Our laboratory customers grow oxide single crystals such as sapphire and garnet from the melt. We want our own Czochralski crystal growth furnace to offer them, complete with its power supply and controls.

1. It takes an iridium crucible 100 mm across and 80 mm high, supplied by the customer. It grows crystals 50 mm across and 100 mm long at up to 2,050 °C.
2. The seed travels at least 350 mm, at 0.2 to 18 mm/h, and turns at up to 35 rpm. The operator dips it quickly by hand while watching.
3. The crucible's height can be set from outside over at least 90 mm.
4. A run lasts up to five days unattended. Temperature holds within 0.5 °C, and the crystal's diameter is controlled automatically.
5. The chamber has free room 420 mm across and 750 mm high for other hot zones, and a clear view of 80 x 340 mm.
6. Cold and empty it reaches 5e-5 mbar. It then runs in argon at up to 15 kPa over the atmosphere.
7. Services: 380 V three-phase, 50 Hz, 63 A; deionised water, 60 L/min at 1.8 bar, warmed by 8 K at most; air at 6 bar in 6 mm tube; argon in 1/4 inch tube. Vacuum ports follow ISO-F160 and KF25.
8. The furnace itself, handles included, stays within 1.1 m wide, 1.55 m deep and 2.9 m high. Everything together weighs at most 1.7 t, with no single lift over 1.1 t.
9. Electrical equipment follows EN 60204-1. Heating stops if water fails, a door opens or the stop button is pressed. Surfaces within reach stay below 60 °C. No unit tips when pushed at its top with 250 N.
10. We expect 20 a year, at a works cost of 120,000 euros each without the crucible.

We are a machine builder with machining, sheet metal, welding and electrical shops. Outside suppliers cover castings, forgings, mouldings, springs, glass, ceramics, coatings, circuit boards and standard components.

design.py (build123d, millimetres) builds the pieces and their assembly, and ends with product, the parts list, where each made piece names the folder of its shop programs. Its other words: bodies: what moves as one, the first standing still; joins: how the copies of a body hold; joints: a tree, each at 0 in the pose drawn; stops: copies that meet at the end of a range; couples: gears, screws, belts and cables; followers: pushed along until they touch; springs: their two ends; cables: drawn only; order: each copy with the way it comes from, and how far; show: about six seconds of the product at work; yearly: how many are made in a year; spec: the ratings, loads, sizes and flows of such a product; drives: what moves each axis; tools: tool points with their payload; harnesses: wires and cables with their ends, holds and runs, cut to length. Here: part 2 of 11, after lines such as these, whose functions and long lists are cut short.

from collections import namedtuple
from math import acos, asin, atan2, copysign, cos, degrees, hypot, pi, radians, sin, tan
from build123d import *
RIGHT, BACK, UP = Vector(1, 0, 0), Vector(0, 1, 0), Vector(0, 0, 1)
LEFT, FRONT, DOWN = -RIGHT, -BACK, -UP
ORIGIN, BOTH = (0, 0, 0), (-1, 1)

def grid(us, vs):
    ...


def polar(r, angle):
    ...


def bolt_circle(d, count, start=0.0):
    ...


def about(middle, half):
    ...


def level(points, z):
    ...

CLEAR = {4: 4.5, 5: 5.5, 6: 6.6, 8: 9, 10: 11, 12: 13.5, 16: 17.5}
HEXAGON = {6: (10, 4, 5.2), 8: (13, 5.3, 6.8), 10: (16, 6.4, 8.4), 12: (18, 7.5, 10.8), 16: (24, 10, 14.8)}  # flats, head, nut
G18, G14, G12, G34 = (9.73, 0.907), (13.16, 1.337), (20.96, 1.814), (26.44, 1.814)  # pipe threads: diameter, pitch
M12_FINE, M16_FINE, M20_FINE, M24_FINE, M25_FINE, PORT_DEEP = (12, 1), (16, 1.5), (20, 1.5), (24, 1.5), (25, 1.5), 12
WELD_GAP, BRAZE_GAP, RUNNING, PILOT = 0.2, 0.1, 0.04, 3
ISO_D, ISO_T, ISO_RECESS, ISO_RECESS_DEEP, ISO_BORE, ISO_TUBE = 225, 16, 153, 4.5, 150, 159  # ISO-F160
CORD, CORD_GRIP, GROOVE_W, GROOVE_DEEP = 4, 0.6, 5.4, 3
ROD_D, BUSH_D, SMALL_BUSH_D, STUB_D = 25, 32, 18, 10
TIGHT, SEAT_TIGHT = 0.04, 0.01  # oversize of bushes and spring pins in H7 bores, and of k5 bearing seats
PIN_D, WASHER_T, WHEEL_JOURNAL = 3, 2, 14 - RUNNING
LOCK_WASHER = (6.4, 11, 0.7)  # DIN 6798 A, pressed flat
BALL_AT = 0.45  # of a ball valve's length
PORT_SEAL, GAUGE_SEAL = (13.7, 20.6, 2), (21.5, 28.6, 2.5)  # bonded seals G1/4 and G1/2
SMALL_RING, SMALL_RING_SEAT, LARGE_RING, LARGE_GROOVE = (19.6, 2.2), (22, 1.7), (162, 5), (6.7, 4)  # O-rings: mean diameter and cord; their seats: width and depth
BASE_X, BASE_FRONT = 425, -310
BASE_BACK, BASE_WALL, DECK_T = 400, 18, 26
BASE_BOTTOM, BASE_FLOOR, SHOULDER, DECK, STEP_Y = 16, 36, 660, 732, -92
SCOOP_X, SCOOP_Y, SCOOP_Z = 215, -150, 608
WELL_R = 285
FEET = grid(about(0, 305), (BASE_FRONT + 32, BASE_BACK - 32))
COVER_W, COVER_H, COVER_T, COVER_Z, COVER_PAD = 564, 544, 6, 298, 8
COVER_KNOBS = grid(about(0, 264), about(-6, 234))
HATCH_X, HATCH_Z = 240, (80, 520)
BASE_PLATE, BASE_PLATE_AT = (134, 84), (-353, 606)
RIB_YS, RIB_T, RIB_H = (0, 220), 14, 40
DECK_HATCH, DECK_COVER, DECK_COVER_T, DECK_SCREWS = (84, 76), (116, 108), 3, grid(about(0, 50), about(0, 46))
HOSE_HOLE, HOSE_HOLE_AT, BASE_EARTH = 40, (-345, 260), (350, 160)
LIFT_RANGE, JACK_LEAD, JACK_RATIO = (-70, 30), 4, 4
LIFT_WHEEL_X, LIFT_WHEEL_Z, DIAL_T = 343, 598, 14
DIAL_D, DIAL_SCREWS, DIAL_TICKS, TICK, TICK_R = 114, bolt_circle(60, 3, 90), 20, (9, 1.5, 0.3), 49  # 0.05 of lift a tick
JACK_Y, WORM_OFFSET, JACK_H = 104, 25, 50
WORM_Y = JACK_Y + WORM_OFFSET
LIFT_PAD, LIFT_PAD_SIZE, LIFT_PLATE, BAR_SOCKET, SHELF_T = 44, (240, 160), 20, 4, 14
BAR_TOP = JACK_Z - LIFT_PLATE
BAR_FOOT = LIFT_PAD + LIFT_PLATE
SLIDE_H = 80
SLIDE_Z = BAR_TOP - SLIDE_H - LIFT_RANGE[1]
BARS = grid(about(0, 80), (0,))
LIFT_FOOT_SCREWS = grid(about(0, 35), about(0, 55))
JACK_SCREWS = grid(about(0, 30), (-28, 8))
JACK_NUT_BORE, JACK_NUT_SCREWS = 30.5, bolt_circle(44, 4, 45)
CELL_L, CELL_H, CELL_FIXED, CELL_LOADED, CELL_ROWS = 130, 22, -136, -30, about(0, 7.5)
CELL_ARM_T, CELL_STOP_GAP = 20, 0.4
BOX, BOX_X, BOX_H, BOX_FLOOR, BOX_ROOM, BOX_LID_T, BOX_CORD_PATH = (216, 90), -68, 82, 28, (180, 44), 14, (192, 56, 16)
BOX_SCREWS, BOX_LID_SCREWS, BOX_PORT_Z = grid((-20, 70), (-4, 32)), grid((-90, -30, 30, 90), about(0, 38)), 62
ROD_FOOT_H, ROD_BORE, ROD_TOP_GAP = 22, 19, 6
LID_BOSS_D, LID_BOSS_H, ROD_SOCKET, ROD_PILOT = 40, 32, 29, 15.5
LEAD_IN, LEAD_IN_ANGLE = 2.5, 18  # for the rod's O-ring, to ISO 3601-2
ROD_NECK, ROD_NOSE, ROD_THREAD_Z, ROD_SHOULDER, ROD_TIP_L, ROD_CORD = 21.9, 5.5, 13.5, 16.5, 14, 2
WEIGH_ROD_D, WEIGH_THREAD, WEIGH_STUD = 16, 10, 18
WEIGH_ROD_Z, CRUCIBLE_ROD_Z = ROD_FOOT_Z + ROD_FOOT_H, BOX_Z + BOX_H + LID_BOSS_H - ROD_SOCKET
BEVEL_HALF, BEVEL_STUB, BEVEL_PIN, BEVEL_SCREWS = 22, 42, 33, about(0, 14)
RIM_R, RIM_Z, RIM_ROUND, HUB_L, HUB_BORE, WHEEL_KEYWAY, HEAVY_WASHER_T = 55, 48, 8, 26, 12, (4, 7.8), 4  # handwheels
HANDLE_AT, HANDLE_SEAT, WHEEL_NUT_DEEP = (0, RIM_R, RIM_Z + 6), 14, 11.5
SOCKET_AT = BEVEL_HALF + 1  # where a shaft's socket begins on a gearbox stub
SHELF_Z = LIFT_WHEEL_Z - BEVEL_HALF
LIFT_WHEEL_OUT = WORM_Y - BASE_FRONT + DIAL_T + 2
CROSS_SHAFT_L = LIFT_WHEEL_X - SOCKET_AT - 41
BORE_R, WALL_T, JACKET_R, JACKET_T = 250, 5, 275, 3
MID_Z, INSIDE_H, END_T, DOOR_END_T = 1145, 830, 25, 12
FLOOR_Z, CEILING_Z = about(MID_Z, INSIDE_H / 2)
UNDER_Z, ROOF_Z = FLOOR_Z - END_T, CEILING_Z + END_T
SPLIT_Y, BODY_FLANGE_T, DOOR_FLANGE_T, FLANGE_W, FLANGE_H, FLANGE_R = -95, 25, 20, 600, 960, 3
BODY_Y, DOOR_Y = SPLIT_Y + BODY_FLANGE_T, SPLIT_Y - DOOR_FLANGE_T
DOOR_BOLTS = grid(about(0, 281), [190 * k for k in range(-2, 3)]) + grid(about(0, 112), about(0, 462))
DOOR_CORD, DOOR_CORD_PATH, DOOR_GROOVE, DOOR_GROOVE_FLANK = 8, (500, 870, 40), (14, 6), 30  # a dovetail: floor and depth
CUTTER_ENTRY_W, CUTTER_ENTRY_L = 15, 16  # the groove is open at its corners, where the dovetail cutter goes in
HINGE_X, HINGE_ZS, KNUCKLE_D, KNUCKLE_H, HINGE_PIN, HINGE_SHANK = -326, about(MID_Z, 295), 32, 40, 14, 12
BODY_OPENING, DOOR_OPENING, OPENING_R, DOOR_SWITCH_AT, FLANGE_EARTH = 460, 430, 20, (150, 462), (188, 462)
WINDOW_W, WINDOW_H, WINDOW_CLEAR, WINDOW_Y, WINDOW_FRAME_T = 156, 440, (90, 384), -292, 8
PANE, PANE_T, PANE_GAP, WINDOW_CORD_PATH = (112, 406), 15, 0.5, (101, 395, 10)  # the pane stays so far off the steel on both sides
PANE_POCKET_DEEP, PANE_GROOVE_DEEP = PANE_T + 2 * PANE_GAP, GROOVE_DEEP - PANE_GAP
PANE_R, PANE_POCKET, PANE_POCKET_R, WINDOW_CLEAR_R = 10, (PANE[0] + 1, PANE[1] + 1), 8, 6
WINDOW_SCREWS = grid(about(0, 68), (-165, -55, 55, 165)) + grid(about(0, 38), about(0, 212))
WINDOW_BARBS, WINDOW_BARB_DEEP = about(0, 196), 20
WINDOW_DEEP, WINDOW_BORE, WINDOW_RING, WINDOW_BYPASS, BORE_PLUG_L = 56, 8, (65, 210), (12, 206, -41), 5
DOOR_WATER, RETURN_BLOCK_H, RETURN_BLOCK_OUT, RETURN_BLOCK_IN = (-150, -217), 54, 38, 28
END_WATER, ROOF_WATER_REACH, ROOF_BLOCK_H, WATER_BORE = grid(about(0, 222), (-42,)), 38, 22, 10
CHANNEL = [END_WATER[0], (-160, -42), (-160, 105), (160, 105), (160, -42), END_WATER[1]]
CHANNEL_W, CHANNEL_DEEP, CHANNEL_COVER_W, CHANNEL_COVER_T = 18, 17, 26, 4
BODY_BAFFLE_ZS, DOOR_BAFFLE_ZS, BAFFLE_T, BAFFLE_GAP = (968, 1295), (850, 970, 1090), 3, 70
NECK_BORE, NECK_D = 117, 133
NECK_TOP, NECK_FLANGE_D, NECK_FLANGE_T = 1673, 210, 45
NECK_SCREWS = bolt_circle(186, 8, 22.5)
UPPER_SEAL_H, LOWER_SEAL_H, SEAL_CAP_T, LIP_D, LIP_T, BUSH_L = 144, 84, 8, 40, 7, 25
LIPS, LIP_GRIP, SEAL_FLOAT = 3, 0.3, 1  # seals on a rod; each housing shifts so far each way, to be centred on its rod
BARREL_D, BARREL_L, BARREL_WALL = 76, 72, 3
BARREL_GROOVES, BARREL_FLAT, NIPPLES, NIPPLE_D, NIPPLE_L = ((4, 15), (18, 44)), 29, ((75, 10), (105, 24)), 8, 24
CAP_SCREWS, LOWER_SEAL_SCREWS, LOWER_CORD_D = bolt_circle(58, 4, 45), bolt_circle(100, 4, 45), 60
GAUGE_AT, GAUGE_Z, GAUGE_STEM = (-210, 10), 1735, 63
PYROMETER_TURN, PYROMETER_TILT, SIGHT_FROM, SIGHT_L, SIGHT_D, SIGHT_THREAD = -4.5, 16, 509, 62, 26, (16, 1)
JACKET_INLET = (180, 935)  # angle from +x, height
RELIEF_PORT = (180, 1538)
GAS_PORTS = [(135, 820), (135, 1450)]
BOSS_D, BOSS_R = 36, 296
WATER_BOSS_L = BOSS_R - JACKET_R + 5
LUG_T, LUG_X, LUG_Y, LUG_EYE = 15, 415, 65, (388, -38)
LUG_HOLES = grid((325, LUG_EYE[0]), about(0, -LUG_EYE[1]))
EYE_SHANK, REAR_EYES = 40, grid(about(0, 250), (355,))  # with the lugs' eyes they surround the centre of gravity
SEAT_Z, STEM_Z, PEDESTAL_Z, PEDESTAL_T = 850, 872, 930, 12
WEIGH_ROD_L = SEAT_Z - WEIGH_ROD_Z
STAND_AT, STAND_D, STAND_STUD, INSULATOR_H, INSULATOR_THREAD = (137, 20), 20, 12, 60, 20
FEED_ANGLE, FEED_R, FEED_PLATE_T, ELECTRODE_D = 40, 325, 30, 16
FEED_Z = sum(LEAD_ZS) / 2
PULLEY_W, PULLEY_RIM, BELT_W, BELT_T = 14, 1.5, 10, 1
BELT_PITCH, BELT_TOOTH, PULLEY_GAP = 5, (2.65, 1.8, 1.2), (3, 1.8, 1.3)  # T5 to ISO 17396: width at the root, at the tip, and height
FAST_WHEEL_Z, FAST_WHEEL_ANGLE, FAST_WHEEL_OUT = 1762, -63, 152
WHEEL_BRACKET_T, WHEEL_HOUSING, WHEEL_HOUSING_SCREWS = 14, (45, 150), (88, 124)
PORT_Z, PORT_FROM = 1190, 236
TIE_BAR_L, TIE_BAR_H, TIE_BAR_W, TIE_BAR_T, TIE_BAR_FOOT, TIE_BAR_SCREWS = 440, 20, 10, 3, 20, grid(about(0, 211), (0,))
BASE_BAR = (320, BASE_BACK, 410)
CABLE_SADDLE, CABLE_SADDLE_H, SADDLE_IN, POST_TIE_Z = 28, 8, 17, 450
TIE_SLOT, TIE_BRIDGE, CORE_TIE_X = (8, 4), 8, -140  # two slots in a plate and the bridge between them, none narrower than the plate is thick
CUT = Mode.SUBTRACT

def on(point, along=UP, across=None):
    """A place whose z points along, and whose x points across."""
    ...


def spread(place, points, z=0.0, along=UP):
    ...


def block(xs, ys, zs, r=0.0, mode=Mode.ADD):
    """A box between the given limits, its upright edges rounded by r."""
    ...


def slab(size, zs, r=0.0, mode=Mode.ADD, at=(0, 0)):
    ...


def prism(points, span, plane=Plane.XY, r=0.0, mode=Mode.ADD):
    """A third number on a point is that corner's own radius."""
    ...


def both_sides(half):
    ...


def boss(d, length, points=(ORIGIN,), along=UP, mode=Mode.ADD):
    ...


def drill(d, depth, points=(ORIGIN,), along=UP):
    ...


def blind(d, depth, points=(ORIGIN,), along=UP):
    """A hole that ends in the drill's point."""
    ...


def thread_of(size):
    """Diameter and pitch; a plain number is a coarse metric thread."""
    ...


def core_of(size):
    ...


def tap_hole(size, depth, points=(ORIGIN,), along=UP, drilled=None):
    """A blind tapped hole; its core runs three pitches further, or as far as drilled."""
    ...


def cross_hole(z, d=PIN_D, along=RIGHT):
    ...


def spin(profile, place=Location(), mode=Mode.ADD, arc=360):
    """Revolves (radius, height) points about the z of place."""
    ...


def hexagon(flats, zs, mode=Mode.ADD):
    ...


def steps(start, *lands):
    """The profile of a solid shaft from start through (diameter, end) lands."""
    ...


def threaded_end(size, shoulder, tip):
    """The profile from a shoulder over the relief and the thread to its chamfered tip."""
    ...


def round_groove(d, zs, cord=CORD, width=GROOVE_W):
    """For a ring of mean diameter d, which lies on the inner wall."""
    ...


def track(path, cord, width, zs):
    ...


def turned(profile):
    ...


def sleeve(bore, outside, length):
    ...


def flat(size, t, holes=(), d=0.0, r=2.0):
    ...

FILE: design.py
def make_nut(d, flats=None, height=None):
    with BuildPart() as nut:
        hexagon(flats or HEXAGON[d][0], (0, height or HEXAGON[d][2]))
        drill(d, 20)
    return nut.part


def make_dome_nut():
    with BuildPart() as nut:
        hexagon(13, (0, 5.5))
        boss(12.4, 7.5)
        with Locations((0, 0, 7.5)):
            Sphere(6.2, arc_size1=0, align=None)
        drill(8, WHEEL_NUT_DEEP)
    return nut.part


def make_pin(d, length):
    return turned(steps(0, (d, length)))


def make_spring_pin(d, length):
    r, bore = (d + TIGHT) / 2, 0.3 * d
    with BuildPart() as pin:
        spin([(bore, 0), (r - 0.3, 0), (r, 0.6), (r, length - 0.6), (r - 0.3, length), (bore, length)])
        block(about(0, 0.18), (-d, 0), (0, length), mode=CUT)
    return pin.part


def make_bearing_ring(sizes, outer):
    bore, outside, width = sizes
    split = bore + 0.32 * (outside - bore)
    return sleeve(split + 0.1, outside, width) if outer else sleeve(bore, split, width)


def make_o_ring(d, cord=CORD):
    with BuildPart() as ring:
        Torus(d / 2, cord / 2)
    return ring.part


def make_cord(path, cord, grip=CORD_GRIP):
    """An O-ring laid round a rectangle."""
    w, h, r = path[0] - grip, path[1] - grip, path[2] - grip / 2
    with BuildPart() as ring:
        with BuildSketch(mode=Mode.PRIVATE) as lay:
            RectangleRounded(w, h, r)
        with BuildSketch(Plane.XZ):
            with Locations((w / 2, 0)):
                Circle(cord / 2)
        sweep(path=lay.wire())
    return ring.part


def make_eye_bolt(d, thread, collar, outer, height):
    wire = (outer - collar) / 2
    with BuildPart() as bolt:
        spin([(0, -thread), (d / 2, -thread), (d / 2, 0), (collar / 2, 0), (collar / 2, 0.36 * d), (0.28 * wire, 0.78 * d), (0, 0.78 * d)])
        with Locations(on((0, 0, height - outer / 2), FRONT) * Rot(0, 0, 90)):
            Torus((outer - wire) / 2, 0.48 * wire)
    return bolt.part


def make_barb(thread, flats, tail, length=24, screwed=8):
    r = tail / 2
    with BuildPart() as barb:
        spin([(r - 1.5, -screwed), (thread[0] / 2, -screwed), (thread[0] / 2, 3), (r, 3), (r, length - 6), (r + 0.6, length - 6), (r, length),
              (r + 0.6, length), (r - 0.3, length + 6), (r - 1.5, length + 6)])
        hexagon(flats, (0, 6))
        drill(tail - 3, 6)
    return barb.part


def make_hose_clip(hose):
    r = hose / 2 - 0.2
    with BuildPart() as clip:
        boss(2 * r + 1.4, 7)
        block((0, r + 3.5), about(0, 3.5), (0, 7), 1)
        block((0, r + 2.8), about(0, 2.8), (0, 7), mode=CUT)
        drill(2 * r, 7)
    return clip.part


def ball_valve_sizes(thread):
    """Bore, size across the flats and length of the body."""
    return (8, 22, 36) if thread == G14 else (19, 36, 60)


def make_ball_valve(thread, screwed):
    bore, flats, length = ball_valve_sizes(thread)
    with BuildPart() as body:
        hexagon(flats, (0, length))
        boss(thread[0], screwed, along=DOWN)
        boss(12, flats / 2 + 5, [(0, 0, BALL_AT * length)], BACK)
        spin(steps(-screwed, (bore, length - screwed - 3), (thread[0], length)), mode=CUT)
        with Locations(on((0, 0, BALL_AT * length), BACK)):
            Sphere(0.8 * bore + 0.05, mode=CUT)
        drill(6.1, flats, [(0, 0, BALL_AT * length)], BACK)
    return body.part


def make_valve_ball(thread):
    """With its stem and T handle, along z."""
    bore, flats, _ = ball_valve_sizes(thread)
    neck = flats / 2 + 5.5
    with BuildPart() as ball:
        Sphere(0.8 * bore)
        boss(6, neck)
        slab((10, 1.4 * flats), (neck, neck + 8), 4)
        cross_hole(0, bore, BACK)
    return ball.part


def make_air_fitting():
    with BuildPart() as fitting:
        spin(steps(-6, (G18[0], 0), (11, 14), (9, 15), (12, 16.5)))
        hexagon(13, (0, 6))
        spin(steps(-6, (4, 2), (6, 16.5)), mode=CUT)
    return fitting.part


def make_tie_bar():
    """Along x; it stands on its two feet."""
    end, knee = TIE_BAR_L / 2, TIE_BAR_L / 2 - TIE_BAR_FOOT
    half = [(knee - 10, TIE_BAR_H - TIE_BAR_T), (knee - 2, 0), (end, 0), (end, TIE_BAR_T), (knee, TIE_BAR_T), (knee - 8, TIE_BAR_H)]
    with BuildPart() as bar:
        prism(both_sides(half), about(0, TIE_BAR_W / 2), Plane.XZ)
        drill(CLEAR[5], TIE_BAR_T, level(TIE_BAR_SCREWS, 0))
    return bar.part


def make_lock_washer():
    bore, outside, t = LOCK_WASHER
    with BuildPart() as washer:
        boss(outside, t)
        drill(bore, t)
        with PolarLocations(outside / 2, 12):
            Box((outside - bore) / 2, 0.4, 4 * t, mode=CUT)
    return washer.part


def make_cable_saddle():
    """The cable runs along x, and its tie passes under the bridge."""
    with BuildPart() as saddle:
        slab((CABLE_SADDLE,) * 2, (0, 2), 3)
        slab((14, 12), (2, CABLE_SADDLE_H), 1)
        slab((8, 12), (2, CABLE_SADDLE_H - 2), mode=CUT)
    return saddle.part


def tie_slots(t, *ties):
    with Locations(*[Pos(x, y) * Rot(0, 0, angle) for x, y, angle in ties]):
        with GridLocations(0, max(TIE_BRIDGE, t) + max(TIE_SLOT[1], t), 1, 2):
            Box(*[max(side, t) for side in TIE_SLOT], 4 * t, mode=CUT)


def make_grommet(wall):
    r = HOSE_HOLE / 2
    return turned([(r - 4, -wall - 2), (r + 1, -wall - 2), (r + 1, -wall), (r, -wall), (r, 0), (r + 4, 0), (r + 4, 3), (r - 4, 3)])


def make_grease_nipple():
    with BuildPart() as nipple:
        spin([(1, -5), (3, -5), (3, 3), (2.2, 6), (3.25, 8), (2.2, 10.5), (1, 10.5)])
        hexagon(7, (0, 3))
        drill(2, 3)
    return nipple.part


def make_circlip(groove, t):
    with BuildPart() as clip:
        boss(groove + 4.4, t)
        block((0, groove / 2 + 3.6), about(0, 4.5), (0, t), 1.5)
        drill(groove, t)
        block((0, groove), about(0, 0.8), (0, t), mode=CUT)
        drill(1.7, t, level(grid((groove / 2 + 1.5,), about(0, 2.6)), 0))
    return clip.part


def make_gland(d, flats, bore, screwed=9):
    with BuildPart() as gland:
        spin([(0, -screwed), (d / 2, -screwed), (d / 2, 18), (d / 2 - 2, 23), (0, 23)])
        hexagon(flats, (0, 4))
        hexagon(flats, (8, 18))
        drill(bore, 23 + screwed, [(0, 0, -screwed)])
    return gland.part


def make_foot(base, pad, d, height):
    return turned([(0, 0), (base / 2, 0), (base / 2, pad - 2), (base / 2 - 3, pad), (d / 2, pad), (d / 2, height), (0, height)])


def make_dial_gauge():
    with BuildPart() as gauge:
        boss(G12[0], 17, along=DOWN)
        boss(GAUGE_SEAL[1], 3)
        slab((22, 22), (3, 18))
        spin([(0, -12), (48, -12), (48, 10), (52, 10), (52, 19), (46, 20), (46, 14), (0, 14)], on((0, 0, GAUGE_STEM), FRONT))
        drill(4, 25, [(0, 0, -17)])
        pointer = on((0, -14, GAUGE_STEM), FRONT) * Rot(0, 0, 118)
        spin(steps(0, (2, 1), (7, 2.5)), pointer)
        prism([(-16, -2), (40, -0.5), (40, 0.5), (-16, 2)], (1, 2), Plane(pointer))
    return gauge.part


def make_gauge_dial():
    with BuildPart() as dial:
        boss(92, 1)
        drill(2, 1)
        with PolarLocations(40, 13, -45, 292.5):
            Box(6, 0.8, 4, mode=CUT)
    return dial.part


def key_form(shaft, middle, mode=Mode.ADD):
    """A DIN 6885 key 5 x 5 x 12, or its seat in the shaft."""
    prism([(y, middle + z) for y, z in ((-2.5, -6), (2.5, -6), (2.5, 6), (-2.5, 6))], (shaft / 2 - 3, shaft / 2 + 2), Plane.YZ, 2.49, mode)


def make_pulley_key():
    with BuildPart() as key:
        key_form(0, 0)
    return key.part


def belt_tooth(root, tip, height):
    """It stands on x = 0 and points to -x."""
    return [(0, -root / 2), (0, root / 2), (-height, tip / 2), (-height, -tip / 2)]


def make_pulley(d, bore, below=(0, 0), above=(0, 0)):
    """A flanged T5 pulley at its outside diameter; below and above are hubs (diameter, length), the upper one cross-drilled; without it the bore is keyed."""
    with BuildPart() as pulley:
        spin(steps(0, (d + 5, PULLEY_RIM), (d, PULLEY_W - PULLEY_RIM), (d + 5, PULLEY_W)))
        with BuildSketch(Plane.XY.offset(PULLEY_RIM)):
            with PolarLocations(d / 2, round(pi * (d + BELT_T) / BELT_PITCH)):
                Polygon(*belt_tooth(*PULLEY_GAP), align=None)
        extrude(amount=PULLEY_W - 2 * PULLEY_RIM, mode=CUT)
        if below[1]:
            boss(*below, along=DOWN)
        if above[1]:
            boss(*above, [(0, 0, PULLEY_W)])
            cross_hole(PULLEY_W + above[1] / 2)
        else:
            block((0, bore / 2 + 2.3), about(0, 2.5), (-20, 40), mode=CUT)
        drill(bore, 60, [(0, 0, -20)])
    return pulley.part


def make_belt(first, second, apart):
    lean = degrees(asin((first - second) / 2 / apart))
    with BuildPart() as belt:
        with BuildSketch():
            for grow, mode in ((BELT_T, Mode.ADD), (0, CUT)):
                a, b = first / 2 + grow, second / 2 + grow
                (ax, ay), (bx, by) = polar(a, 90 - lean), polar(b, 90 - lean)
                with BuildLine():
                    ThreePointArc((ax, ay), (-a, 0), (ax, -ay))
                    Line((ax, -ay), (apart + bx, -by))
                    ThreePointArc((apart + bx, -by), (apart + b, 0), (apart + bx, by))
                    Line((apart + bx, by), (ax, ay))
                make_face(mode=mode)
            for side in BOTH:  # teeth on the free runs only
                with Locations(Pos((ax + apart + bx) / 2, side * (ay + by) / 2) * Rot(0, 0, side * (90 - lean))):
                    with GridLocations(0, BELT_PITCH, 1, int(apart / BELT_PITCH) - 4):
                        Polygon(*belt_tooth(*BELT_TOOTH), align=None)
        extrude(amount=BELT_W)
    return belt.part


# ================================================================ base and crucible lift
def base_casting():
    inner_x, inner_y = about(0, BASE_X - BASE_WALL), (BASE_FRONT + BASE_WALL, BASE_BACK - BASE_WALL)
    with BuildPart() as base:
        prism([(BASE_FRONT, BASE_BOTTOM), (BASE_BACK, BASE_BOTTOM), (BASE_BACK, DECK), (STEP_Y, DECK), (STEP_Y, SHOULDER), (BASE_FRONT, SHOULDER)], about(0, BASE_X), Plane.YZ)
        fillet([e for e in base.edges() if e.center().Z > BASE_BOTTOM + 1], 5)
        with BuildPart(mode=CUT) as scoop:
            block(about(0, SCOOP_X), (BASE_FRONT - 80, SCOOP_Y), (SCOOP_Z, DECK), 50)
            fillet(scoop.edges().group_by(Axis.Z)[0], 12)
        block(about(0, FLANGE_W / 2 + 4), (DOOR_Y, BODY_Y + 4), (SHOULDER, DECK), mode=CUT)
        # the room inside follows the scoop, the shoulders and the deck
        block(inner_x, inner_y, (BASE_FLOOR, SCOOP_Z - BASE_WALL), 15, CUT)
        block(inner_x, (SCOOP_Y + BASE_WALL, inner_y[1]), (BASE_FLOOR, SHOULDER - BASE_WALL), 15, CUT)
        for side in BOTH:
            block((side * (SCOOP_X + BASE_WALL), side * inner_x[1]), inner_y, (BASE_FLOOR, SHOULDER - BASE_WALL), 15, CUT)
        block(inner_x, (BODY_Y + 4 + BASE_WALL, inner_y[1]), (BASE_FLOOR, DECK - DECK_T), 15, CUT)
        with BuildSketch(Plane.XY.offset(SCOOP_Z)):
            Circle(WELL_R)
            with Locations((0, BODY_Y + 4)):
                Rectangle(2 * WELL_R, WELL_R, align=(Align.CENTER, Align.MAX), mode=CUT)
        extrude(amount=DECK, mode=CUT)
        # cover pads with their hatches
        for y, out in ((BASE_FRONT, FRONT), (BASE_BACK, BACK)):
            face = Plane(on((0, y, 0), out))
            (x0, x1), (z0, z1) = about(0, COVER_W / 2 + 2), about(COVER_Z + 2, COVER_H / 2 + 6)
            prism([(x0, z0), (x1, z0), (x1, z1), (x0, z1)], (0, COVER_PAD), face, 10)
            prism([(-HATCH_X, HATCH_Z[0]), (HATCH_X, HATCH_Z[0]), (HATCH_X, HATCH_Z[1]), (-HATCH_X, HATCH_Z[1])], (-BASE_WALL, COVER_PAD), face, 30, CUT)
        # ribs under the chamber; seats of the lift, its bevel box and the feet
        for y in RIB_YS:
            block(inner_x, about(y, RIB_T / 2), (BASE_FLOOR, BASE_FLOOR + RIB_H))
            for side in BOTH:
                block((side * (inner_x[1] - RIB_H), side * inner_x[1]), about(y, RIB_T / 2), (BASE_FLOOR, DECK - DECK_T))
        slab(LIFT_PAD_SIZE, (BASE_FLOOR, LIFT_PAD), 10, at=(0, JACK_Y))
        block((LIFT_WHEEL_X - 28, inner_x[1] + 8), about(WORM_Y, 32), (SHELF_Z - SHELF_T, SHELF_Z), 6)
        slab(DECK_HATCH, (DECK - DECK_T, DECK), 12, CUT, (LIFT_WHEEL_X, WORM_Y))
        boss(56, 20, level(FEET, BASE_FLOOR))
    return base.part

def base_holes():
    """Plain holes (diameter, depth, mouths, way), through threads and blind threads."""
    plain = [(CLEAR[5], SHELF_T, [(LIFT_WHEEL_X, WORM_Y + y, SHELF_Z) for y in BEVEL_SCREWS], DOWN),
             (25, BASE_WALL, [(LIFT_WHEEL_X, BASE_FRONT, LIFT_WHEEL_Z)], BACK),
             (HOSE_HOLE, BASE_WALL, [(HOSE_HOLE_AT[0], BASE_BACK, HOSE_HOLE_AT[1])], FRONT)]
    right_through = [(20, BASE_FLOOR + 20 - BASE_BOTTOM, level(FEET, BASE_BOTTOM), UP),
                     (16, DECK_T, [(side * x, y, DECK) for side in BOTH for x, y in LUG_HOLES] + level(REAR_EYES, DECK), DOWN),
                     (8, BASE_WALL, [tuple(post.position) for post in SUPPLY_POSTS + RETURN_POSTS], RIGHT),
                     (6, BASE_WALL, [(BASE_EARTH[0], BASE_BACK, BASE_EARTH[1])], FRONT),
                     (5, BASE_WALL, [tuple(screw.position) for screw in spread(on(BASE_BAR, BACK, UP), TIE_BAR_SCREWS)], FRONT),
                     (G12, BASE_WALL, [tuple(BASE_GLAND.position)], LEFT)]
    part_way = [(8, 17, [(x, BASE_FRONT - COVER_PAD, COVER_Z + z) for x, z in COVER_KNOBS], BACK),
                (8, 17, [(x, BASE_BACK + COVER_PAD, COVER_Z + z) for x, z in COVER_KNOBS], FRONT),
                (10, 18, [(x, JACK_Y + y, LIFT_PAD) for x, y in LIFT_FOOT_SCREWS], DOWN),
                (5, 13, [(LIFT_WHEEL_X + x, BASE_FRONT, LIFT_WHEEL_Z + z) for x, z in DIAL_SCREWS], BACK),
                (5, 11, [(LIFT_WHEEL_X + x, WORM_Y + y, DECK) for x, y in DECK_SCREWS], DOWN)]
    return plain, right_through, part_way


def make_base():
    plain, right_through, part_way = base_holes()
    with BuildPart() as base:
        add(base_casting())
        for hole in plain:
            drill(*hole)
        for size, *where in right_through:
            drill(thread_of(size)[0], *where)
        for hole in part_way:
            tap_hole(*hole)
    return base.part


def make_deck_cover():
    return flat(DECK_COVER, DECK_COVER_T, DECK_SCREWS, CLEAR[5], 8)


def make_base_cover():
    return flat((COVER_W, COVER_H), COVER_T, COVER_KNOBS, CLEAR[8], 8)


def make_cover_knob():
    with BuildPart() as knob:
        spin([(0, -20), (3.4, -20), (4, -19.4), (4, 0), (14, 0), (15, 1), (15, 12), (13, 14), (0, 14)])
        drill(10, 14, level(bolt_circle(37, 8), 0))
    return knob.part


def make_base_name_plate():
    return flat(BASE_PLATE, 1)


def make_lift_foot():
    with BuildPart() as foot:
        slab((220, 140), (0, LIFT_PLATE), 8)
        drill(CLEAR[10], LIFT_PLATE, level(BARS + LIFT_FOOT_SCREWS, 0))
        drill(18, 11, level(BARS, 0))
        drill(ROD_D, BAR_SOCKET, level(BARS, LIFT_PLATE), DOWN)
    return foot.part


def make_guide_bar():
    """Both ends sit in sockets; the upper shoulder is the slide's lower stop."""
    r, foot, stop, top = (ROD_D - RUNNING) / 2, 0.5 - BAR_SOCKET, SLIDE_Z + LIFT_RANGE[0] - BAR_FOOT, BAR_TOP + BAR_SOCKET - BAR_FOOT
    with BuildPart() as bar:
        spin([(0, foot), (r - 0.5, foot), (r, foot + 0.5), (r, 0), (18, 0), (18, stop), (r, stop), (r, top - 1), (r - 0.5, top), (0, top)])
        tap_hole(10, 32, [(0, 0, foot)])
        tap_hole(10, 24, [(0, 0, top)], DOWN)
    return bar.part


def make_lift_head():
    with BuildPart() as head:
        slab((210, 100), (0, LIFT_PLATE), 8)
        drill(24, LIFT_PLATE)
        drill(CLEAR[10], LIFT_PLATE, level(BARS, 0))
        drill(CLEAR[6], LIFT_PLATE, level(JACK_SCREWS, 0))
        drill(11, 7, level(JACK_SCREWS, 0))
        drill(ROD_D, BAR_SOCKET, level(BARS, 0))
    return head.part


def make_lift_slide():
    x, y, right, front = 106, 28, 16, -14 - JACK_Y
    with BuildPart() as slide:
        prism([(x, y), (-x, y), (-x, front), (right, front), (right, -y), (x, -y)], (0, CELL_ARM_T), r=11)
        slab((2 * x, 2 * y), (CELL_ARM_T, SLIDE_H), 11)
        drill(BUSH_D, SLIDE_H, level(BARS, 0))
        drill(JACK_NUT_BORE, SLIDE_H)
        tap_hole(5, 12, level(JACK_NUT_SCREWS, 0))
        drill(CLEAR[6] + 0.4, CELL_ARM_T, [(BOX_X + u, v - JACK_Y, 0) for u, v in BOX_SCREWS])  # with play for setting the box in line
    return slide.part


def make_jack_case():
    with BuildPart() as case:
        block(about(0, 40), (-40, 48), (0, JACK_H), 6)
        spin(steps(0, (20.1, 13), (37, 37)), mode=CUT)
        spin(steps(-30, (13.1, 30), (10.1, 40)), on((0, WORM_OFFSET, JACK_H / 2), RIGHT), CUT)
        drill(6, 14, level(JACK_SCREWS, 0))
    return case.part


def make_jack_screw():
    return turned(steps(-230, (20, 13), (36.8, 36.9)))


def make_jack_worm():
    with BuildPart() as worm:
        spin(steps(-29.9, (13, 29.9), (10, 60)))
        cross_hole(51)
    return worm.part


def make_jack_nut():
    with BuildPart() as nut:
        spin([(10, -10), (28, -10), (28, 0), (15, 0), (15, 34), (10, 34)])
        drill(CLEAR[5], 10, level(JACK_NUT_SCREWS, -10))
    return nut.part


def make_load_cell():
    middle = (CELL_FIXED + CELL_LOADED) / 2
    with BuildPart() as cell:
        slab((CELL_L, 30), (0, CELL_H), at=(middle, 0))
        drill(17, 30, [(x, -15, CELL_H / 2) for x in about(middle, 14)], BACK)
        slab((28, 30), about(CELL_H / 2, 4), mode=CUT, at=(middle, 0))
        drill(CLEAR[6], CELL_H, level(grid((CELL_FIXED,), CELL_ROWS), 0))
        drill(6, CELL_H, level(grid((CELL_LOADED,), CELL_ROWS), 0))
    return cell.part


def make_balance_box():
    """It is open to the chamber through the crucible rod, so no seal and no pressure bears on what is weighed. The step in its floor is the overload stop."""
    with BuildPart() as box:
        slab(BOX, (0, BOX_H), 8)
        slab(BOX_ROOM, (BOX_FLOOR, BOX_H), 11, CUT)
        block((CELL_FIXED + 13 - BOX_X, BOX_ROOM[0] / 2 - 20), about(0, BOX_ROOM[1] / 2 - 1), (BOX_FLOOR - CELL_STOP_GAP, BOX_FLOOR), 9, CUT)
        track(BOX_CORD_PATH, CORD, GROOVE_W, (BOX_H - GROOVE_DEEP, BOX_H))
        tap_hole(6, 19, level(grid((CELL_FIXED - BOX_X,), CELL_ROWS), BOX_FLOOR), DOWN)
        tap_hole(6, 13, level(BOX_LID_SCREWS, BOX_H), DOWN)
        tap_hole(6, 17, level(BOX_SCREWS, 0))
        drill(G14[0], (BOX[0] - BOX_ROOM[0]) / 2, [(-BOX[0] / 2, 0, BOX_PORT_Z)], RIGHT)
    return box.part


def make_balance_lid():
    """The crucible rod is screwed down on the socket's floor, which is cut parallel to the underside."""
    mouth = [(-BOX_X, 0, LID_BOSS_H)]
    with BuildPart() as lid:
        slab(BOX, (0, BOX_LID_T), 8)
        boss(LID_BOSS_D, LID_BOSS_H, mouth, DOWN)
        drill(CLEAR[6], BOX_LID_T, level(BOX_LID_SCREWS, 0))
        for d, deep in ((ROD_BORE, LID_BOSS_H), (core_of(M24_FINE), ROD_SOCKET), (M24_FINE[0], ROD_SOCKET - 2.5), (ROD_D, ROD_PILOT)):
            drill(d, deep, mouth, DOWN)
        spin([(0, -LEAD_IN), (ROD_D / 2, -LEAD_IN), (ROD_D / 2 + LEAD_IN * tan(radians(LEAD_IN_ANGLE)), 0), (0, 0)], Pos(*mouth), CUT)
    return lid.part


def make_cell_feedthrough():
    with BuildPart() as plug:
        spin(steps(-12, (G14[0], 0), (21, 2), (14, 24)))
        hexagon(22, (2, 10))
    return plug.part


def make_rod_foot():
    with BuildPart() as foot:
        block((CELL_LOADED - 12, 14), about(0, 15), (0, ROD_FOOT_H), 4)
        drill(WEIGH_THREAD, ROD_FOOT_H)
        drill(CLEAR[6], ROD_FOOT_H, level(grid((CELL_LOADED,), CELL_ROWS), 0))
    return foot.part


def make_crucible_rod():
    """It slides in the cooled seals; the weigh rod stands free in its bore. An O-ring lies in the thread's relief. A pin spanner in its tip unscrews it, and it lifts out through the chamber."""
    r, neck, thread, bore = (ROD_D - RUNNING) / 2, ROD_NECK / 2, M24_FINE[0] / 2, ROD_BORE / 2
    length = SEAT_Z - ROD_TOP_GAP - CRUCIBLE_ROD_Z
    with BuildPart() as rod:
        spin([(bore, 0), (neck, 0), (neck, ROD_NOSE), (thread, ROD_NOSE + 1), (thread, ROD_THREAD_Z), (neck, ROD_THREAD_Z), (neck, ROD_SHOULDER), (r, ROD_SHOULDER),
              (r, length - ROD_TIP_L - 4), (neck, length - ROD_TIP_L), (neck, length), (bore, length)])
        cross_hole(length - ROD_TIP_L / 2, 4)
    return rod.part


def make_weigh_rod():
    r = WEIGH_ROD_D / 2
    return turned(threaded_end(WEIGH_THREAD, 0, -WEIGH_STUD)[::-1] + [(r, 0), (r, WEIGH_ROD_L)] + threaded_end(WEIGH_THREAD, WEIGH_ROD_L, WEIGH_ROD_L + WEIGH_STUD))


def make_bevel_case():
    with BuildPart() as case:
        slab((2 * BEVEL_HALF,) * 2, about(0, BEVEL_HALF), 4)
        slab((24, 24), about(0, 12), mode=CUT)
        for way in (RIGHT, UP):
            drill(10.1, BEVEL_HALF, along=way)
        for way in (UP, BACK):
            drill(5, 9, [Vector(x, 0, 0) - way * BEVEL_HALF for x in BEVEL_SCREWS], way)
    return case.part


def make_bevel_shaft():
    with BuildPart() as shaft:
        spin([(0, 5.3), (5, 5.3), (9, 9.3), (9, 11.9), (5, 11.9), (5, BEVEL_STUB), (0, BEVEL_STUB)])
        cross_hole(BEVEL_PIN)
    return shaft.part


def socket(z, along):
    """The pinned bore in a shaft's end that takes a gearbox stub."""
    drill(STUB_D, BEVEL_STUB - SOCKET_AT + 1, [(0, 0, z)], along)
    blind(STUB_D - 0.2, BEVEL_STUB - SOCKET_AT + 3, [(0, 0, z)], along)
    cross_hole(z + along.Z * (BEVEL_PIN - SOCKET_AT))


def wheel_shaft(out, collar):
    """From a bevel box, whose middle is the origin, to a handwheel."""
    seat = out + HUB_L - 0.5
    with BuildPart() as shaft:
        spin(steps(SOCKET_AT, (20, collar), (WHEEL_JOURNAL, out), (HUB_BORE - 0.02, seat))[:-1] + threaded_end(8, seat, out + HUB_L + HEAVY_WASHER_T + WHEEL_NUT_DEEP - 2))
        socket(SOCKET_AT, UP)
        with BuildSketch(Plane.YZ.offset(3.5)):
            with Locations((0, out + HUB_L / 2)):
                SlotOverall(16, WHEEL_KEYWAY[0], 90)
        extrude(amount=5, mode=CUT)
    return shaft.part


def make_lift_wheel_shaft():
    return wheel_shaft(LIFT_WHEEL_OUT, WORM_Y - BASE_FRONT - 1)


def make_fast_wheel_shaft():
    return wheel_shaft(FAST_WHEEL_OUT, WHEEL_HOUSING[0] - 0.2)


def make_wheel_key():
    with BuildPart() as key:
        prism([(-2, 5), (2, 5), (2, 21), (-2, 21)], (3.5, 7.5), Plane.YZ, 1.99)
    return key.part


def make_cross_shaft():
    with BuildPart() as shaft:
        boss(20, CROSS_SHAFT_L)
        socket(0, UP)
        socket(CROSS_SHAFT_L, DOWN)
    return shaft.part


def make_lift_dial():
    r, seat, (long, wide, deep) = DIAL_D / 2, SMALL_BUSH_D / 2, TICK
    with BuildPart() as dial:
        spin([(seat, 0), (r, 0), (r, DIAL_T - 2), (r - 2, DIAL_T), (seat + 0.5, DIAL_T), (seat, DIAL_T - 1)])
        drill(CLEAR[5], DIAL_T, level(DIAL_SCREWS, 0))
        drill(10, 5, level(DIAL_SCREWS, DIAL_T), DOWN)
        with BuildSketch(Plane.XY.offset(DIAL_T)):
            with PolarLocations(TICK_R, DIAL_TICKS):
                SlotOverall(long, wide)
        extrude(amount=-deep, mode=CUT)
    return dial.part


def make_handwheel():
    under, within = Vector(RIM_R, RIM_Z) + polar(RIM_ROUND, -55), (RIM_R - RIM_ROUND, RIM_Z)
    with BuildPart() as wheel:
        with BuildSketch(Plane.XZ):
            with BuildLine():
                Polyline(within, (within[0], RIM_Z - 3), (22, HUB_L), (HUB_BORE / 2, HUB_L), (HUB_BORE / 2, 0), (16, 0), (16, 14), under)
                ThreePointArc(under, (RIM_R + RIM_ROUND, RIM_Z), within)
            make_face()
        revolve(axis=Axis.Z)
        block((0, WHEEL_KEYWAY[1]), about(0, WHEEL_KEYWAY[0] / 2), (0, HUB_L), mode=CUT)
        drill(HANDLE_SEAT, RIM_ROUND, [HANDLE_AT])
        drill(6, 3 * RIM_ROUND, [HANDLE_AT], DOWN)
    return wheel.part


def make_wheel_handle():
    with BuildPart() as handle:
        with BuildSketch(Plane.XZ):
            with BuildLine():
                Polyline((0, 62), (0, -9), (3, -9), (3, 0), (6, 0), (6, 5))
                Spline((6, 5), (5, 16), (8, 44), (6, 58), (3, 62))
                Line((3, 62), (0, 62))
            make_face()
        revolve(axis=Axis.Z)
    return handle.part


# ================================================================ chamber
def shell_edge(inner, t, door):
    """The angle from +x at which a rolled wall meets the door's or the body's flange."""
    return degrees(asin(DOOR_Y / inner if door else BODY_Y / (inner + t)))


def shell(inner, t, door):
    edge = shell_edge(inner, t, door)
    with BuildSketch() as plan:
        Circle(inner + t)
        Circle(inner, mode=CUT)
        Polygon((0, 0), polar(600, 180 - edge), (0, -600), polar(600, edge), align=None, mode=Mode.INTERSECT if door else CUT)
    extrude(plan.sketch, INSIDE_H, dir=UP)


def wall_ports(*more):
    """Diameter, angle and height over the floor of each hole in the body's walls."""
    ports = [(ISO_TUBE, 90, PORT_Z), (ISO_TUBE, FEED_ANGLE, FEED_Z), *[(BOSS_D, *port) for port in (RELIEF_PORT, *GAS_PORTS, *more)]]
    return [(d + WELD_GAP, angle, z - FLOOR_Z) for d, angle, z in ports]


def wall_holes(*more):
    for d, angle, z in wall_ports(*more):
        drill(d, 100, [(*polar(BORE_R - 40, angle), z)], polar(1, angle))


def make_body_wall():
    with BuildPart() as wall:
        shell(BORE_R, WALL_T, False)
        wall_holes()
    return wall.part


def make_body_jacket():
    with BuildPart() as jacket:
        shell(JACKET_R - JACKET_T, JACKET_T, False)
        wall_holes(JACKET_INLET)
    return jacket.part


def notch_angle(inner):
    """Half the angle of the notch for the window; its edges open outward for the weld."""
    return degrees(asin((WINDOW_W + WELD_GAP) / 2 / inner))


def door_shell(inner, t):
    with BuildPart() as wall:
        shell(inner, t, True)
        prism([(0, 0), *[polar(2 * inner, angle) for angle in about(-90, notch_angle(inner))]], (INSIDE_H - WINDOW_H, INSIDE_H), mode=CUT)
    return wall.part


def make_door_wall():
    return door_shell(BORE_R, WALL_T)


def make_door_jacket():
    return door_shell(JACKET_R - JACKET_T, JACKET_T)


def baffle(flange_y, side):
    """Shuts the jacket from the left flange, but for an air bleed, and lets the water pass at the right."""
    with BuildPart() as strip:
        Cylinder(JACKET_R - JACKET_T - 0.5, BAFFLE_T)
        Cylinder(BORE_R + WALL_T, BAFFLE_T, mode=CUT)
        for x, gap in ((-JACKET_R, 1), (JACKET_R, BAFFLE_GAP)):
            block((0, x), (-side * JACKET_R, flange_y + side * gap), about(0, BAFFLE_T), mode=CUT)
    return strip.part


def make_body_baffle():
    return baffle(BODY_Y, 1)


def make_door_baffle():
    return baffle(DOOR_Y, -1)


def end_plate(door):
    boss(2 * JACKET_R, DOOR_END_T if door else END_T)
    block(about(0, JACKET_R + 1), (DOOR_Y, JACKET_R + 1) if door else (-JACKET_R - 1, BODY_Y), (0, END_T), mode=CUT)


def along_channel(width, zs, mode=Mode.ADD):
    with BuildSketch(Plane.XY.offset(zs[0])) as band:
        with BuildLine():
            FilletPolyline(*CHANNEL, radius=30)
            offset(amount=width / 2)
        make_face()
    extrude(band.sketch, zs[1] - zs[0], dir=UP, mode=mode)


def water_channel(face, inward):
    """In the air side of the roof or floor, with a ledge for its cover: no seam lies between water and vacuum."""
    for width, deep in ((CHANNEL_COVER_W, CHANNEL_COVER_T), (CHANNEL_W, CHANNEL_DEEP)):
        along_channel(width, sorted((face, face + inward * deep)), CUT)


def make_channel_cover():
    with BuildPart() as cover:
        along_channel(CHANNEL_COVER_W - WELD_GAP, (0, CHANNEL_COVER_T))
        drill(WATER_BORE, CHANNEL_COVER_T, level(END_WATER, 0))
    return cover.part


def make_body_floor():
    with BuildPart() as floor:
        end_plate(False)
        water_channel(0, 1)
        drill(LIP_D, END_T)
        tap_hole(8, 16, level(LOWER_SEAL_SCREWS, 0))
        tap_hole(8, STAND_STUD + 2, [(*STAND_AT, END_T)], DOWN)
    return floor.part


def make_body_roof():
    with BuildPart() as roof:
        end_plate(False)
        water_channel(END_T, -1)
        spin(steps(0, (NECK_BORE, END_T - PILOT), (NECK_D + WELD_GAP, END_T)), mode=CUT)
        drill(WATER_BORE, END_T, [(*GAUGE_AT, 0), (END_WATER[1][0] + ROOF_WATER_REACH, END_WATER[1][1], 0)])
        spin(steps(-10, (SIGHT_D, 50)), Pos(0, 0, -CEILING_Z) * SIGHT, CUT)
    return roof.part


def make_door_end():
    with BuildPart() as end:
        end_plate(True)
        drill(WATER_BORE, END_T, [(*DOOR_WATER, 0)])
    return end.part


def dovetails():
    """Plane, section and span of the four straights of the door cord's groove."""
    (w, h, r), (floor, deep) = DOOR_CORD_PATH, DOOR_GROOVE
    section = both_sides([(floor / 2, -deep), (floor / 2 - (deep + 1) * tan(radians(DOOR_GROOVE_FLANK)), 1)])
    return [*[(Plane.YZ, [(y + u, z) for u, z in section], about(0, w / 2 - r)) for y in about(0, h / 2)],
            *[(Plane.ZX, [(z, x + u) for u, z in section], about(0, h / 2 - r)) for x in about(0, w / 2)]]


def groove_corners():
    w, h, r = DOOR_CORD_PATH
    half, leg = CUTTER_ENTRY_W / 2, -r - CUTTER_ENTRY_L
    elbow = [(half, half, r + half), (leg, half, 6), (leg, -half, 6), (-half, -half, r - half), (-half, leg, 6), (half, leg, 6)]
    return [[(right * (w / 2 + x), top * (h / 2 + y), radius) for x, y, radius in elbow] for right, top in grid(BOTH, BOTH)]


def make_body_flange():
    with BuildPart() as flange:
        slab((FLANGE_W, FLANGE_H), (-BODY_FLANGE_T, 0), FLANGE_R)
        slab((BODY_OPENING, INSIDE_H), (-BODY_FLANGE_T, 0), OPENING_R, CUT)
        for corner in groove_corners():
            prism(corner, (-DOOR_GROOVE[1], 0), mode=CUT)
        for plane, section, span in dovetails():
            prism(section, span, plane, mode=CUT)
        for d, points in ((16, DOOR_BOLTS), (M12_FINE[0], [DOOR_SWITCH_AT]), (6, [FLANGE_EARTH])):
            drill(d, BODY_FLANGE_T, level(points, 0), DOWN)
    return flange.part


def make_door_flange():
    with BuildPart() as flange:
        slab((FLANGE_W, FLANGE_H), (0, DOOR_FLANGE_T), FLANGE_R)
        slab((DOOR_OPENING, INSIDE_H), (0, DOOR_FLANGE_T), OPENING_R, CUT)
        drill(CLEAR[16], DOOR_FLANGE_T, level(DOOR_BOLTS, 0))
    return flange.part


def make_door_switch():
    return turned(steps(1, (M12_FINE[0], 50), (10.5, 62)))


def knuckle(side, bore):
    r, x = KNUCKLE_D / 2, -FLANGE_W / 2 - HINGE_X
    root = [(x, side * y) for y in (1, DOOR_FLANGE_T)]
    near, far = (polar(r, degrees(atan2(y, x) + turn * side * acos(r / hypot(x, y)))) for (x, y), turn in zip(root, BOTH))
    with BuildPart() as eye:
        with BuildSketch():
            with BuildLine():
                Polyline(near, *root, far)
                ThreePointArc(far, (-r, 0), near)
            make_face()
        extrude(amount=KNUCKLE_H, dir=UP)
        drill(bore, KNUCKLE_H)
    return eye.part


def make_body_knuckle():
    return knuckle(1, HINGE_SHANK)


def make_door_knuckle():
    return knuckle(-1, SMALL_BUSH_D)


def make_hinge_pin():
    shank, r, foot, head = HINGE_SHANK / 2 + 0.02, HINGE_PIN / 2 - 0.05, -KNUCKLE_H - 1, KNUCKLE_H + 1.5
    return turned([(0, foot), (shank - 0.5, foot), (shank, foot + 2), (shank, -1), (r - 0.3, -1), (r, 0), (r, head), (12, head), (12, head + 3.5), (11, head + 4.5), (0, head + 4.5)])


def make_hinge_washer():
    return sleeve(HINGE_PIN + 0.2, 30, 2)


def make_lug():
    with BuildPart() as lug:
        block((BORE_R, LUG_X), about(0, LUG_Y), (0, LUG_T), 8)
        drill(2 * JACKET_R, LUG_T)
        drill(CLEAR[16], LUG_T, level(LUG_HOLES, 0))
    return lug.part


def make_gusset():
    with BuildPart() as gusset:
        prism([(JACKET_R, 0), (LUG_X, 0), (LUG_X, 8), (JACKET_R + 12, 104), (JACKET_R, 104)], about(0, 6))
    return gusset.part


def make_neck():
    return sleeve(NECK_BORE, NECK_D, NECK_TOP - NECK_FLANGE_T - ROOF_Z + 2 * PILOT)


def make_neck_flange():
    with BuildPart() as flange:
        spin([(NECK_BORE / 2, 0), (98, 0), (98, 12), (NECK_FLANGE_D / 2, 26), (NECK_FLANGE_D / 2, NECK_FLANGE_T - 1), (NECK_FLANGE_D / 2 - 1, NECK_FLANGE_T), (NECK_BORE / 2, NECK_FLANGE_T)])
        round_groove(LARGE_RING[0], (NECK_FLANGE_T - LARGE_GROOVE[1], NECK_FLANGE_T), LARGE_RING[1], LARGE_GROOVE[0])
        drill(NECK_D + WELD_GAP, PILOT)
        tap_hole(8, 15, level(NECK_SCREWS, NECK_FLANGE_T), DOWN)
    return flange.part

def seal_barrel(top):
    """The inner lip seal opens to the argon, the two outer ones to the air. Water runs round the lower groove to the front, over the flat on the rib, and back round the upper one."""
    r, foot = (BARREL_D - WELD_GAP) / 2 - BARREL_WALL, top - BARREL_L
    boss(2 * r, BARREL_L, [(0, 0, foot)])
    for low, high in BARREL_GROOVES:
        spin([(r - 7, foot + low), (r, foot + low), (r, foot + high), (r - 7, foot + high)], mode=CUT)
    block(about(0, r), (-r, -BARREL_FLAT), (foot + BARREL_GROOVES[0][1], foot + BARREL_GROOVES[1][0]), mode=CUT)
    spin(steps(-10, (ROD_D + 2, top - LIPS * LIP_T), (LIP_D, top - 1))[:-1] + [(LIP_D / 2 + 0.4, top), (0, top)], mode=CUT)
    tap_hole(5, 12, level(CAP_SCREWS, top), DOWN)


def make_seal_jacket():
    with BuildPart() as jacket:
        boss(BARREL_D, BARREL_L)
        drill(BARREL_D - 2 * BARREL_WALL, BARREL_L)
        for angle, z in NIPPLES:
            drill(NIPPLE_D + BRAZE_GAP, BARREL_D, [(0, 0, z)], polar(1, angle))
    return jacket.part


def make_hose_nipple():
    r = NIPPLE_D / 2
    return turned([(2.5, -BARREL_WALL), (r, -BARREL_WALL), (r, 0), (r + 1.5, 0), (r + 1.5, 5), (r, 5), (r, NIPPLE_L - 5), (r + 0.6, NIPPLE_L - 5), (r + 0.6, NIPPLE_L - 4), (r - 0.4, NIPPLE_L), (2.5, NIPPLE_L)])


def make_upper_seal_housing():
    """It has no bush: the head's two bearings alone guide the seed rod."""
    rim, spigot = NECK_FLANGE_D / 2, NECK_BORE / 2 - SEAL_FLOAT
    with BuildPart() as housing:
        spin([(0, -4), (spigot, -4), (spigot, 0), (rim - 1, 0), (rim, 1), (rim, 19), (rim - 3, 22), (0, 22)])
        spin([(0, 22), (66, 22), (47, 40), (45, 68), (BARREL_D / 2, UPPER_SEAL_H - BARREL_L), (0, UPPER_SEAL_H - BARREL_L)])
        seal_barrel(UPPER_SEAL_H)
        drill(8 + 2 * SEAL_FLOAT, 22, level(NECK_SCREWS, 0))
        drill(15, 9, level(NECK_SCREWS, 13))
    return housing.part


def make_lower_seal_housing():
    """It has neither bush nor spigot: the lift's two bars alone guide the crucible rod, and the housing is centred on that before its screws are tightened."""
    with BuildPart() as housing:
        boss(120, LOWER_SEAL_H - BARREL_L)
        seal_barrel(LOWER_SEAL_H)
        round_groove(LOWER_CORD_D, (0, GROOVE_DEEP))
        drill(8 + 2 * SEAL_FLOAT, 12, level(LOWER_SEAL_SCREWS, 0))
    return housing.part


def make_seal_cap():
    with BuildPart() as cap:
        spin([(13.5, 0), (38, 0), (38, SEAL_CAP_T - 1), (37, SEAL_CAP_T), (13.5, SEAL_CAP_T)])
        drill(CLEAR[5], SEAL_CAP_T, level(CAP_SCREWS, 0))
        drill(10, 5, level(CAP_SCREWS, SEAL_CAP_T), DOWN)
    return cap.part


def make_lip_seal():
    lip = (ROD_D - LIP_GRIP) / 2
    return turned([(lip, 0), (14.5, 0), (14.5, 5), (18, 5), (18, 0), (20, 0), (20, LIP_T), (13.2, LIP_T), (lip, 2)])


def tapped_boss(length, thread, bore):
    """Its tapped mouth is the origin."""
    with BuildPart() as stub:
        spin([(bore / 2, -length), (BOSS_D / 2, -length), (BOSS_D / 2, -1), (BOSS_D / 2 - 1, 0), (bore / 2, 0)])
        tap_hole(thread, round(thread[0]), along=DOWN)
    return stub.part


def make_gas_boss():
    return tapped_boss(BOSS_R - BORE_R + 2, G14, 6)


def make_water_boss():
    return tapped_boss(WATER_BOSS_L, G14, WATER_BORE)


def make_gauge_boss():
    return tapped_boss(GAUGE_Z - GAUGE_STEM - GAUGE_SEAL[2] - ROOF_Z, G12, 10)


def make_relief_valve():
    with BuildPart() as valve:
        spin([(3, -10), (G14[0] / 2, -10), (G14[0] / 2, 0), (14, 0), (14, 12), (11.5, 36), (0, 36), (0, 6), (3, 6)])
        hexagon(30, (0, 8))
        drill(6, 6)
    return valve.part


def make_sight_tube():
    with BuildPart() as tube:
        boss(SIGHT_D - WELD_GAP, SIGHT_L)
        drill(10, SIGHT_L)
        tap_hole(SIGHT_THREAD, 12, [(0, 0, SIGHT_L)], DOWN)
        drill(*SMALL_RING_SEAT, [(0, 0, SIGHT_L)], DOWN)
    return tube.part


def make_pyrometer():
    return turned([(0, -10), (8, -10), (8, 0), (SIGHT_D / 2, 0), (SIGHT_D / 2, 4), (11, 6), (11, 16), (16, 24), (16, 58), (14, 60), (0, 60)])


def make_inlet_block():
    with BuildPart() as elbow:
        slab((32, 32), (-34, 0), 3)
        blind(WATER_BORE, 25, along=DOWN)
        tap_hole(G14, PORT_DEEP, [(-16, 0, -18)], RIGHT)
    return elbow.part


def make_return_block():
    """Gathers the water of the door's jacket and, from above, of the body's."""
    with BuildPart() as tee:
        block((-16, 48), about(0, 16), (0, RETURN_BLOCK_H), 3)
        tap_hole(G14, PORT_DEEP, [(-16, 0, RETURN_BLOCK_OUT)], RIGHT)
        blind(WATER_BORE + 1, 52, [(-16, 0, RETURN_BLOCK_OUT)], RIGHT)
        blind(WATER_BORE, RETURN_BLOCK_OUT)
        tap_hole(G14, PORT_DEEP, [(RETURN_BLOCK_IN, 0, RETURN_BLOCK_H)], DOWN)
    return tee.part


def make_roof_block():
    """The right one leads the jacket's water into the roof's channel, under a bleed plug; the left one lets it out."""
    with BuildPart() as box:
        block((-ROOF_WATER_REACH - 9, 16), about(0, 16), (0, ROOF_BLOCK_H), 6)
        block((-ROOF_WATER_REACH - 5, 9), about(0, 8), (0, WATER_BORE), 5, CUT)
        drill(G14[0], ROOF_BLOCK_H)
    return box.part


def window_bores():
    """Mouth, way and depth of the four drillings that carry water round the pane"""
    x, y = WINDOW_RING
    return ([((side * x, WINDOW_H / 2, -WINDOW_BARB_DEEP), FRONT, WINDOW_H / 2 + y + 5) for side in BOTH]
            + [((WINDOW_W / 2, side * y, -WINDOW_BARB_DEEP - 1), LEFT, WINDOW_W / 2 + x + 5) for side in BOTH])


def make_window_seat():
    pocket, (bypass, *bypass_at) = PANE_POCKET_DEEP, WINDOW_BYPASS
    with BuildPart() as seat:
        slab((WINDOW_W, WINDOW_H), (-WINDOW_DEEP, 0))
        slab(WINDOW_CLEAR, (-WINDOW_DEEP, 0), WINDOW_CLEAR_R, CUT)
        slab(PANE_POCKET, (-pocket, 0), PANE_POCKET_R, CUT)
        track(WINDOW_CORD_PATH, CORD, GROOVE_W, (-pocket - PANE_GROOVE_DEEP, -pocket))
        tap_hole(6, 10, level(WINDOW_SCREWS, 0), DOWN, 12)
        for mouth, along, depth in window_bores():
            drill(WINDOW_BORE, depth, [mouth], along)
        tap_hole(G18, 9.5, [(-WINDOW_W / 2, y, -WINDOW_BARB_DEEP) for y in WINDOW_BARBS], RIGHT)
        drill(bypass, WINDOW_W, [(-WINDOW_W / 2, *bypass_at)], RIGHT)  # joins the two sides of the door's jacket
    return seat.part


def make_bore_plug():
    return make_pin(WINDOW_BORE - BRAZE_GAP, BORE_PLUG_L)


def make_window_pane():
    return flat(PANE, PANE_T, r=PANE_R)
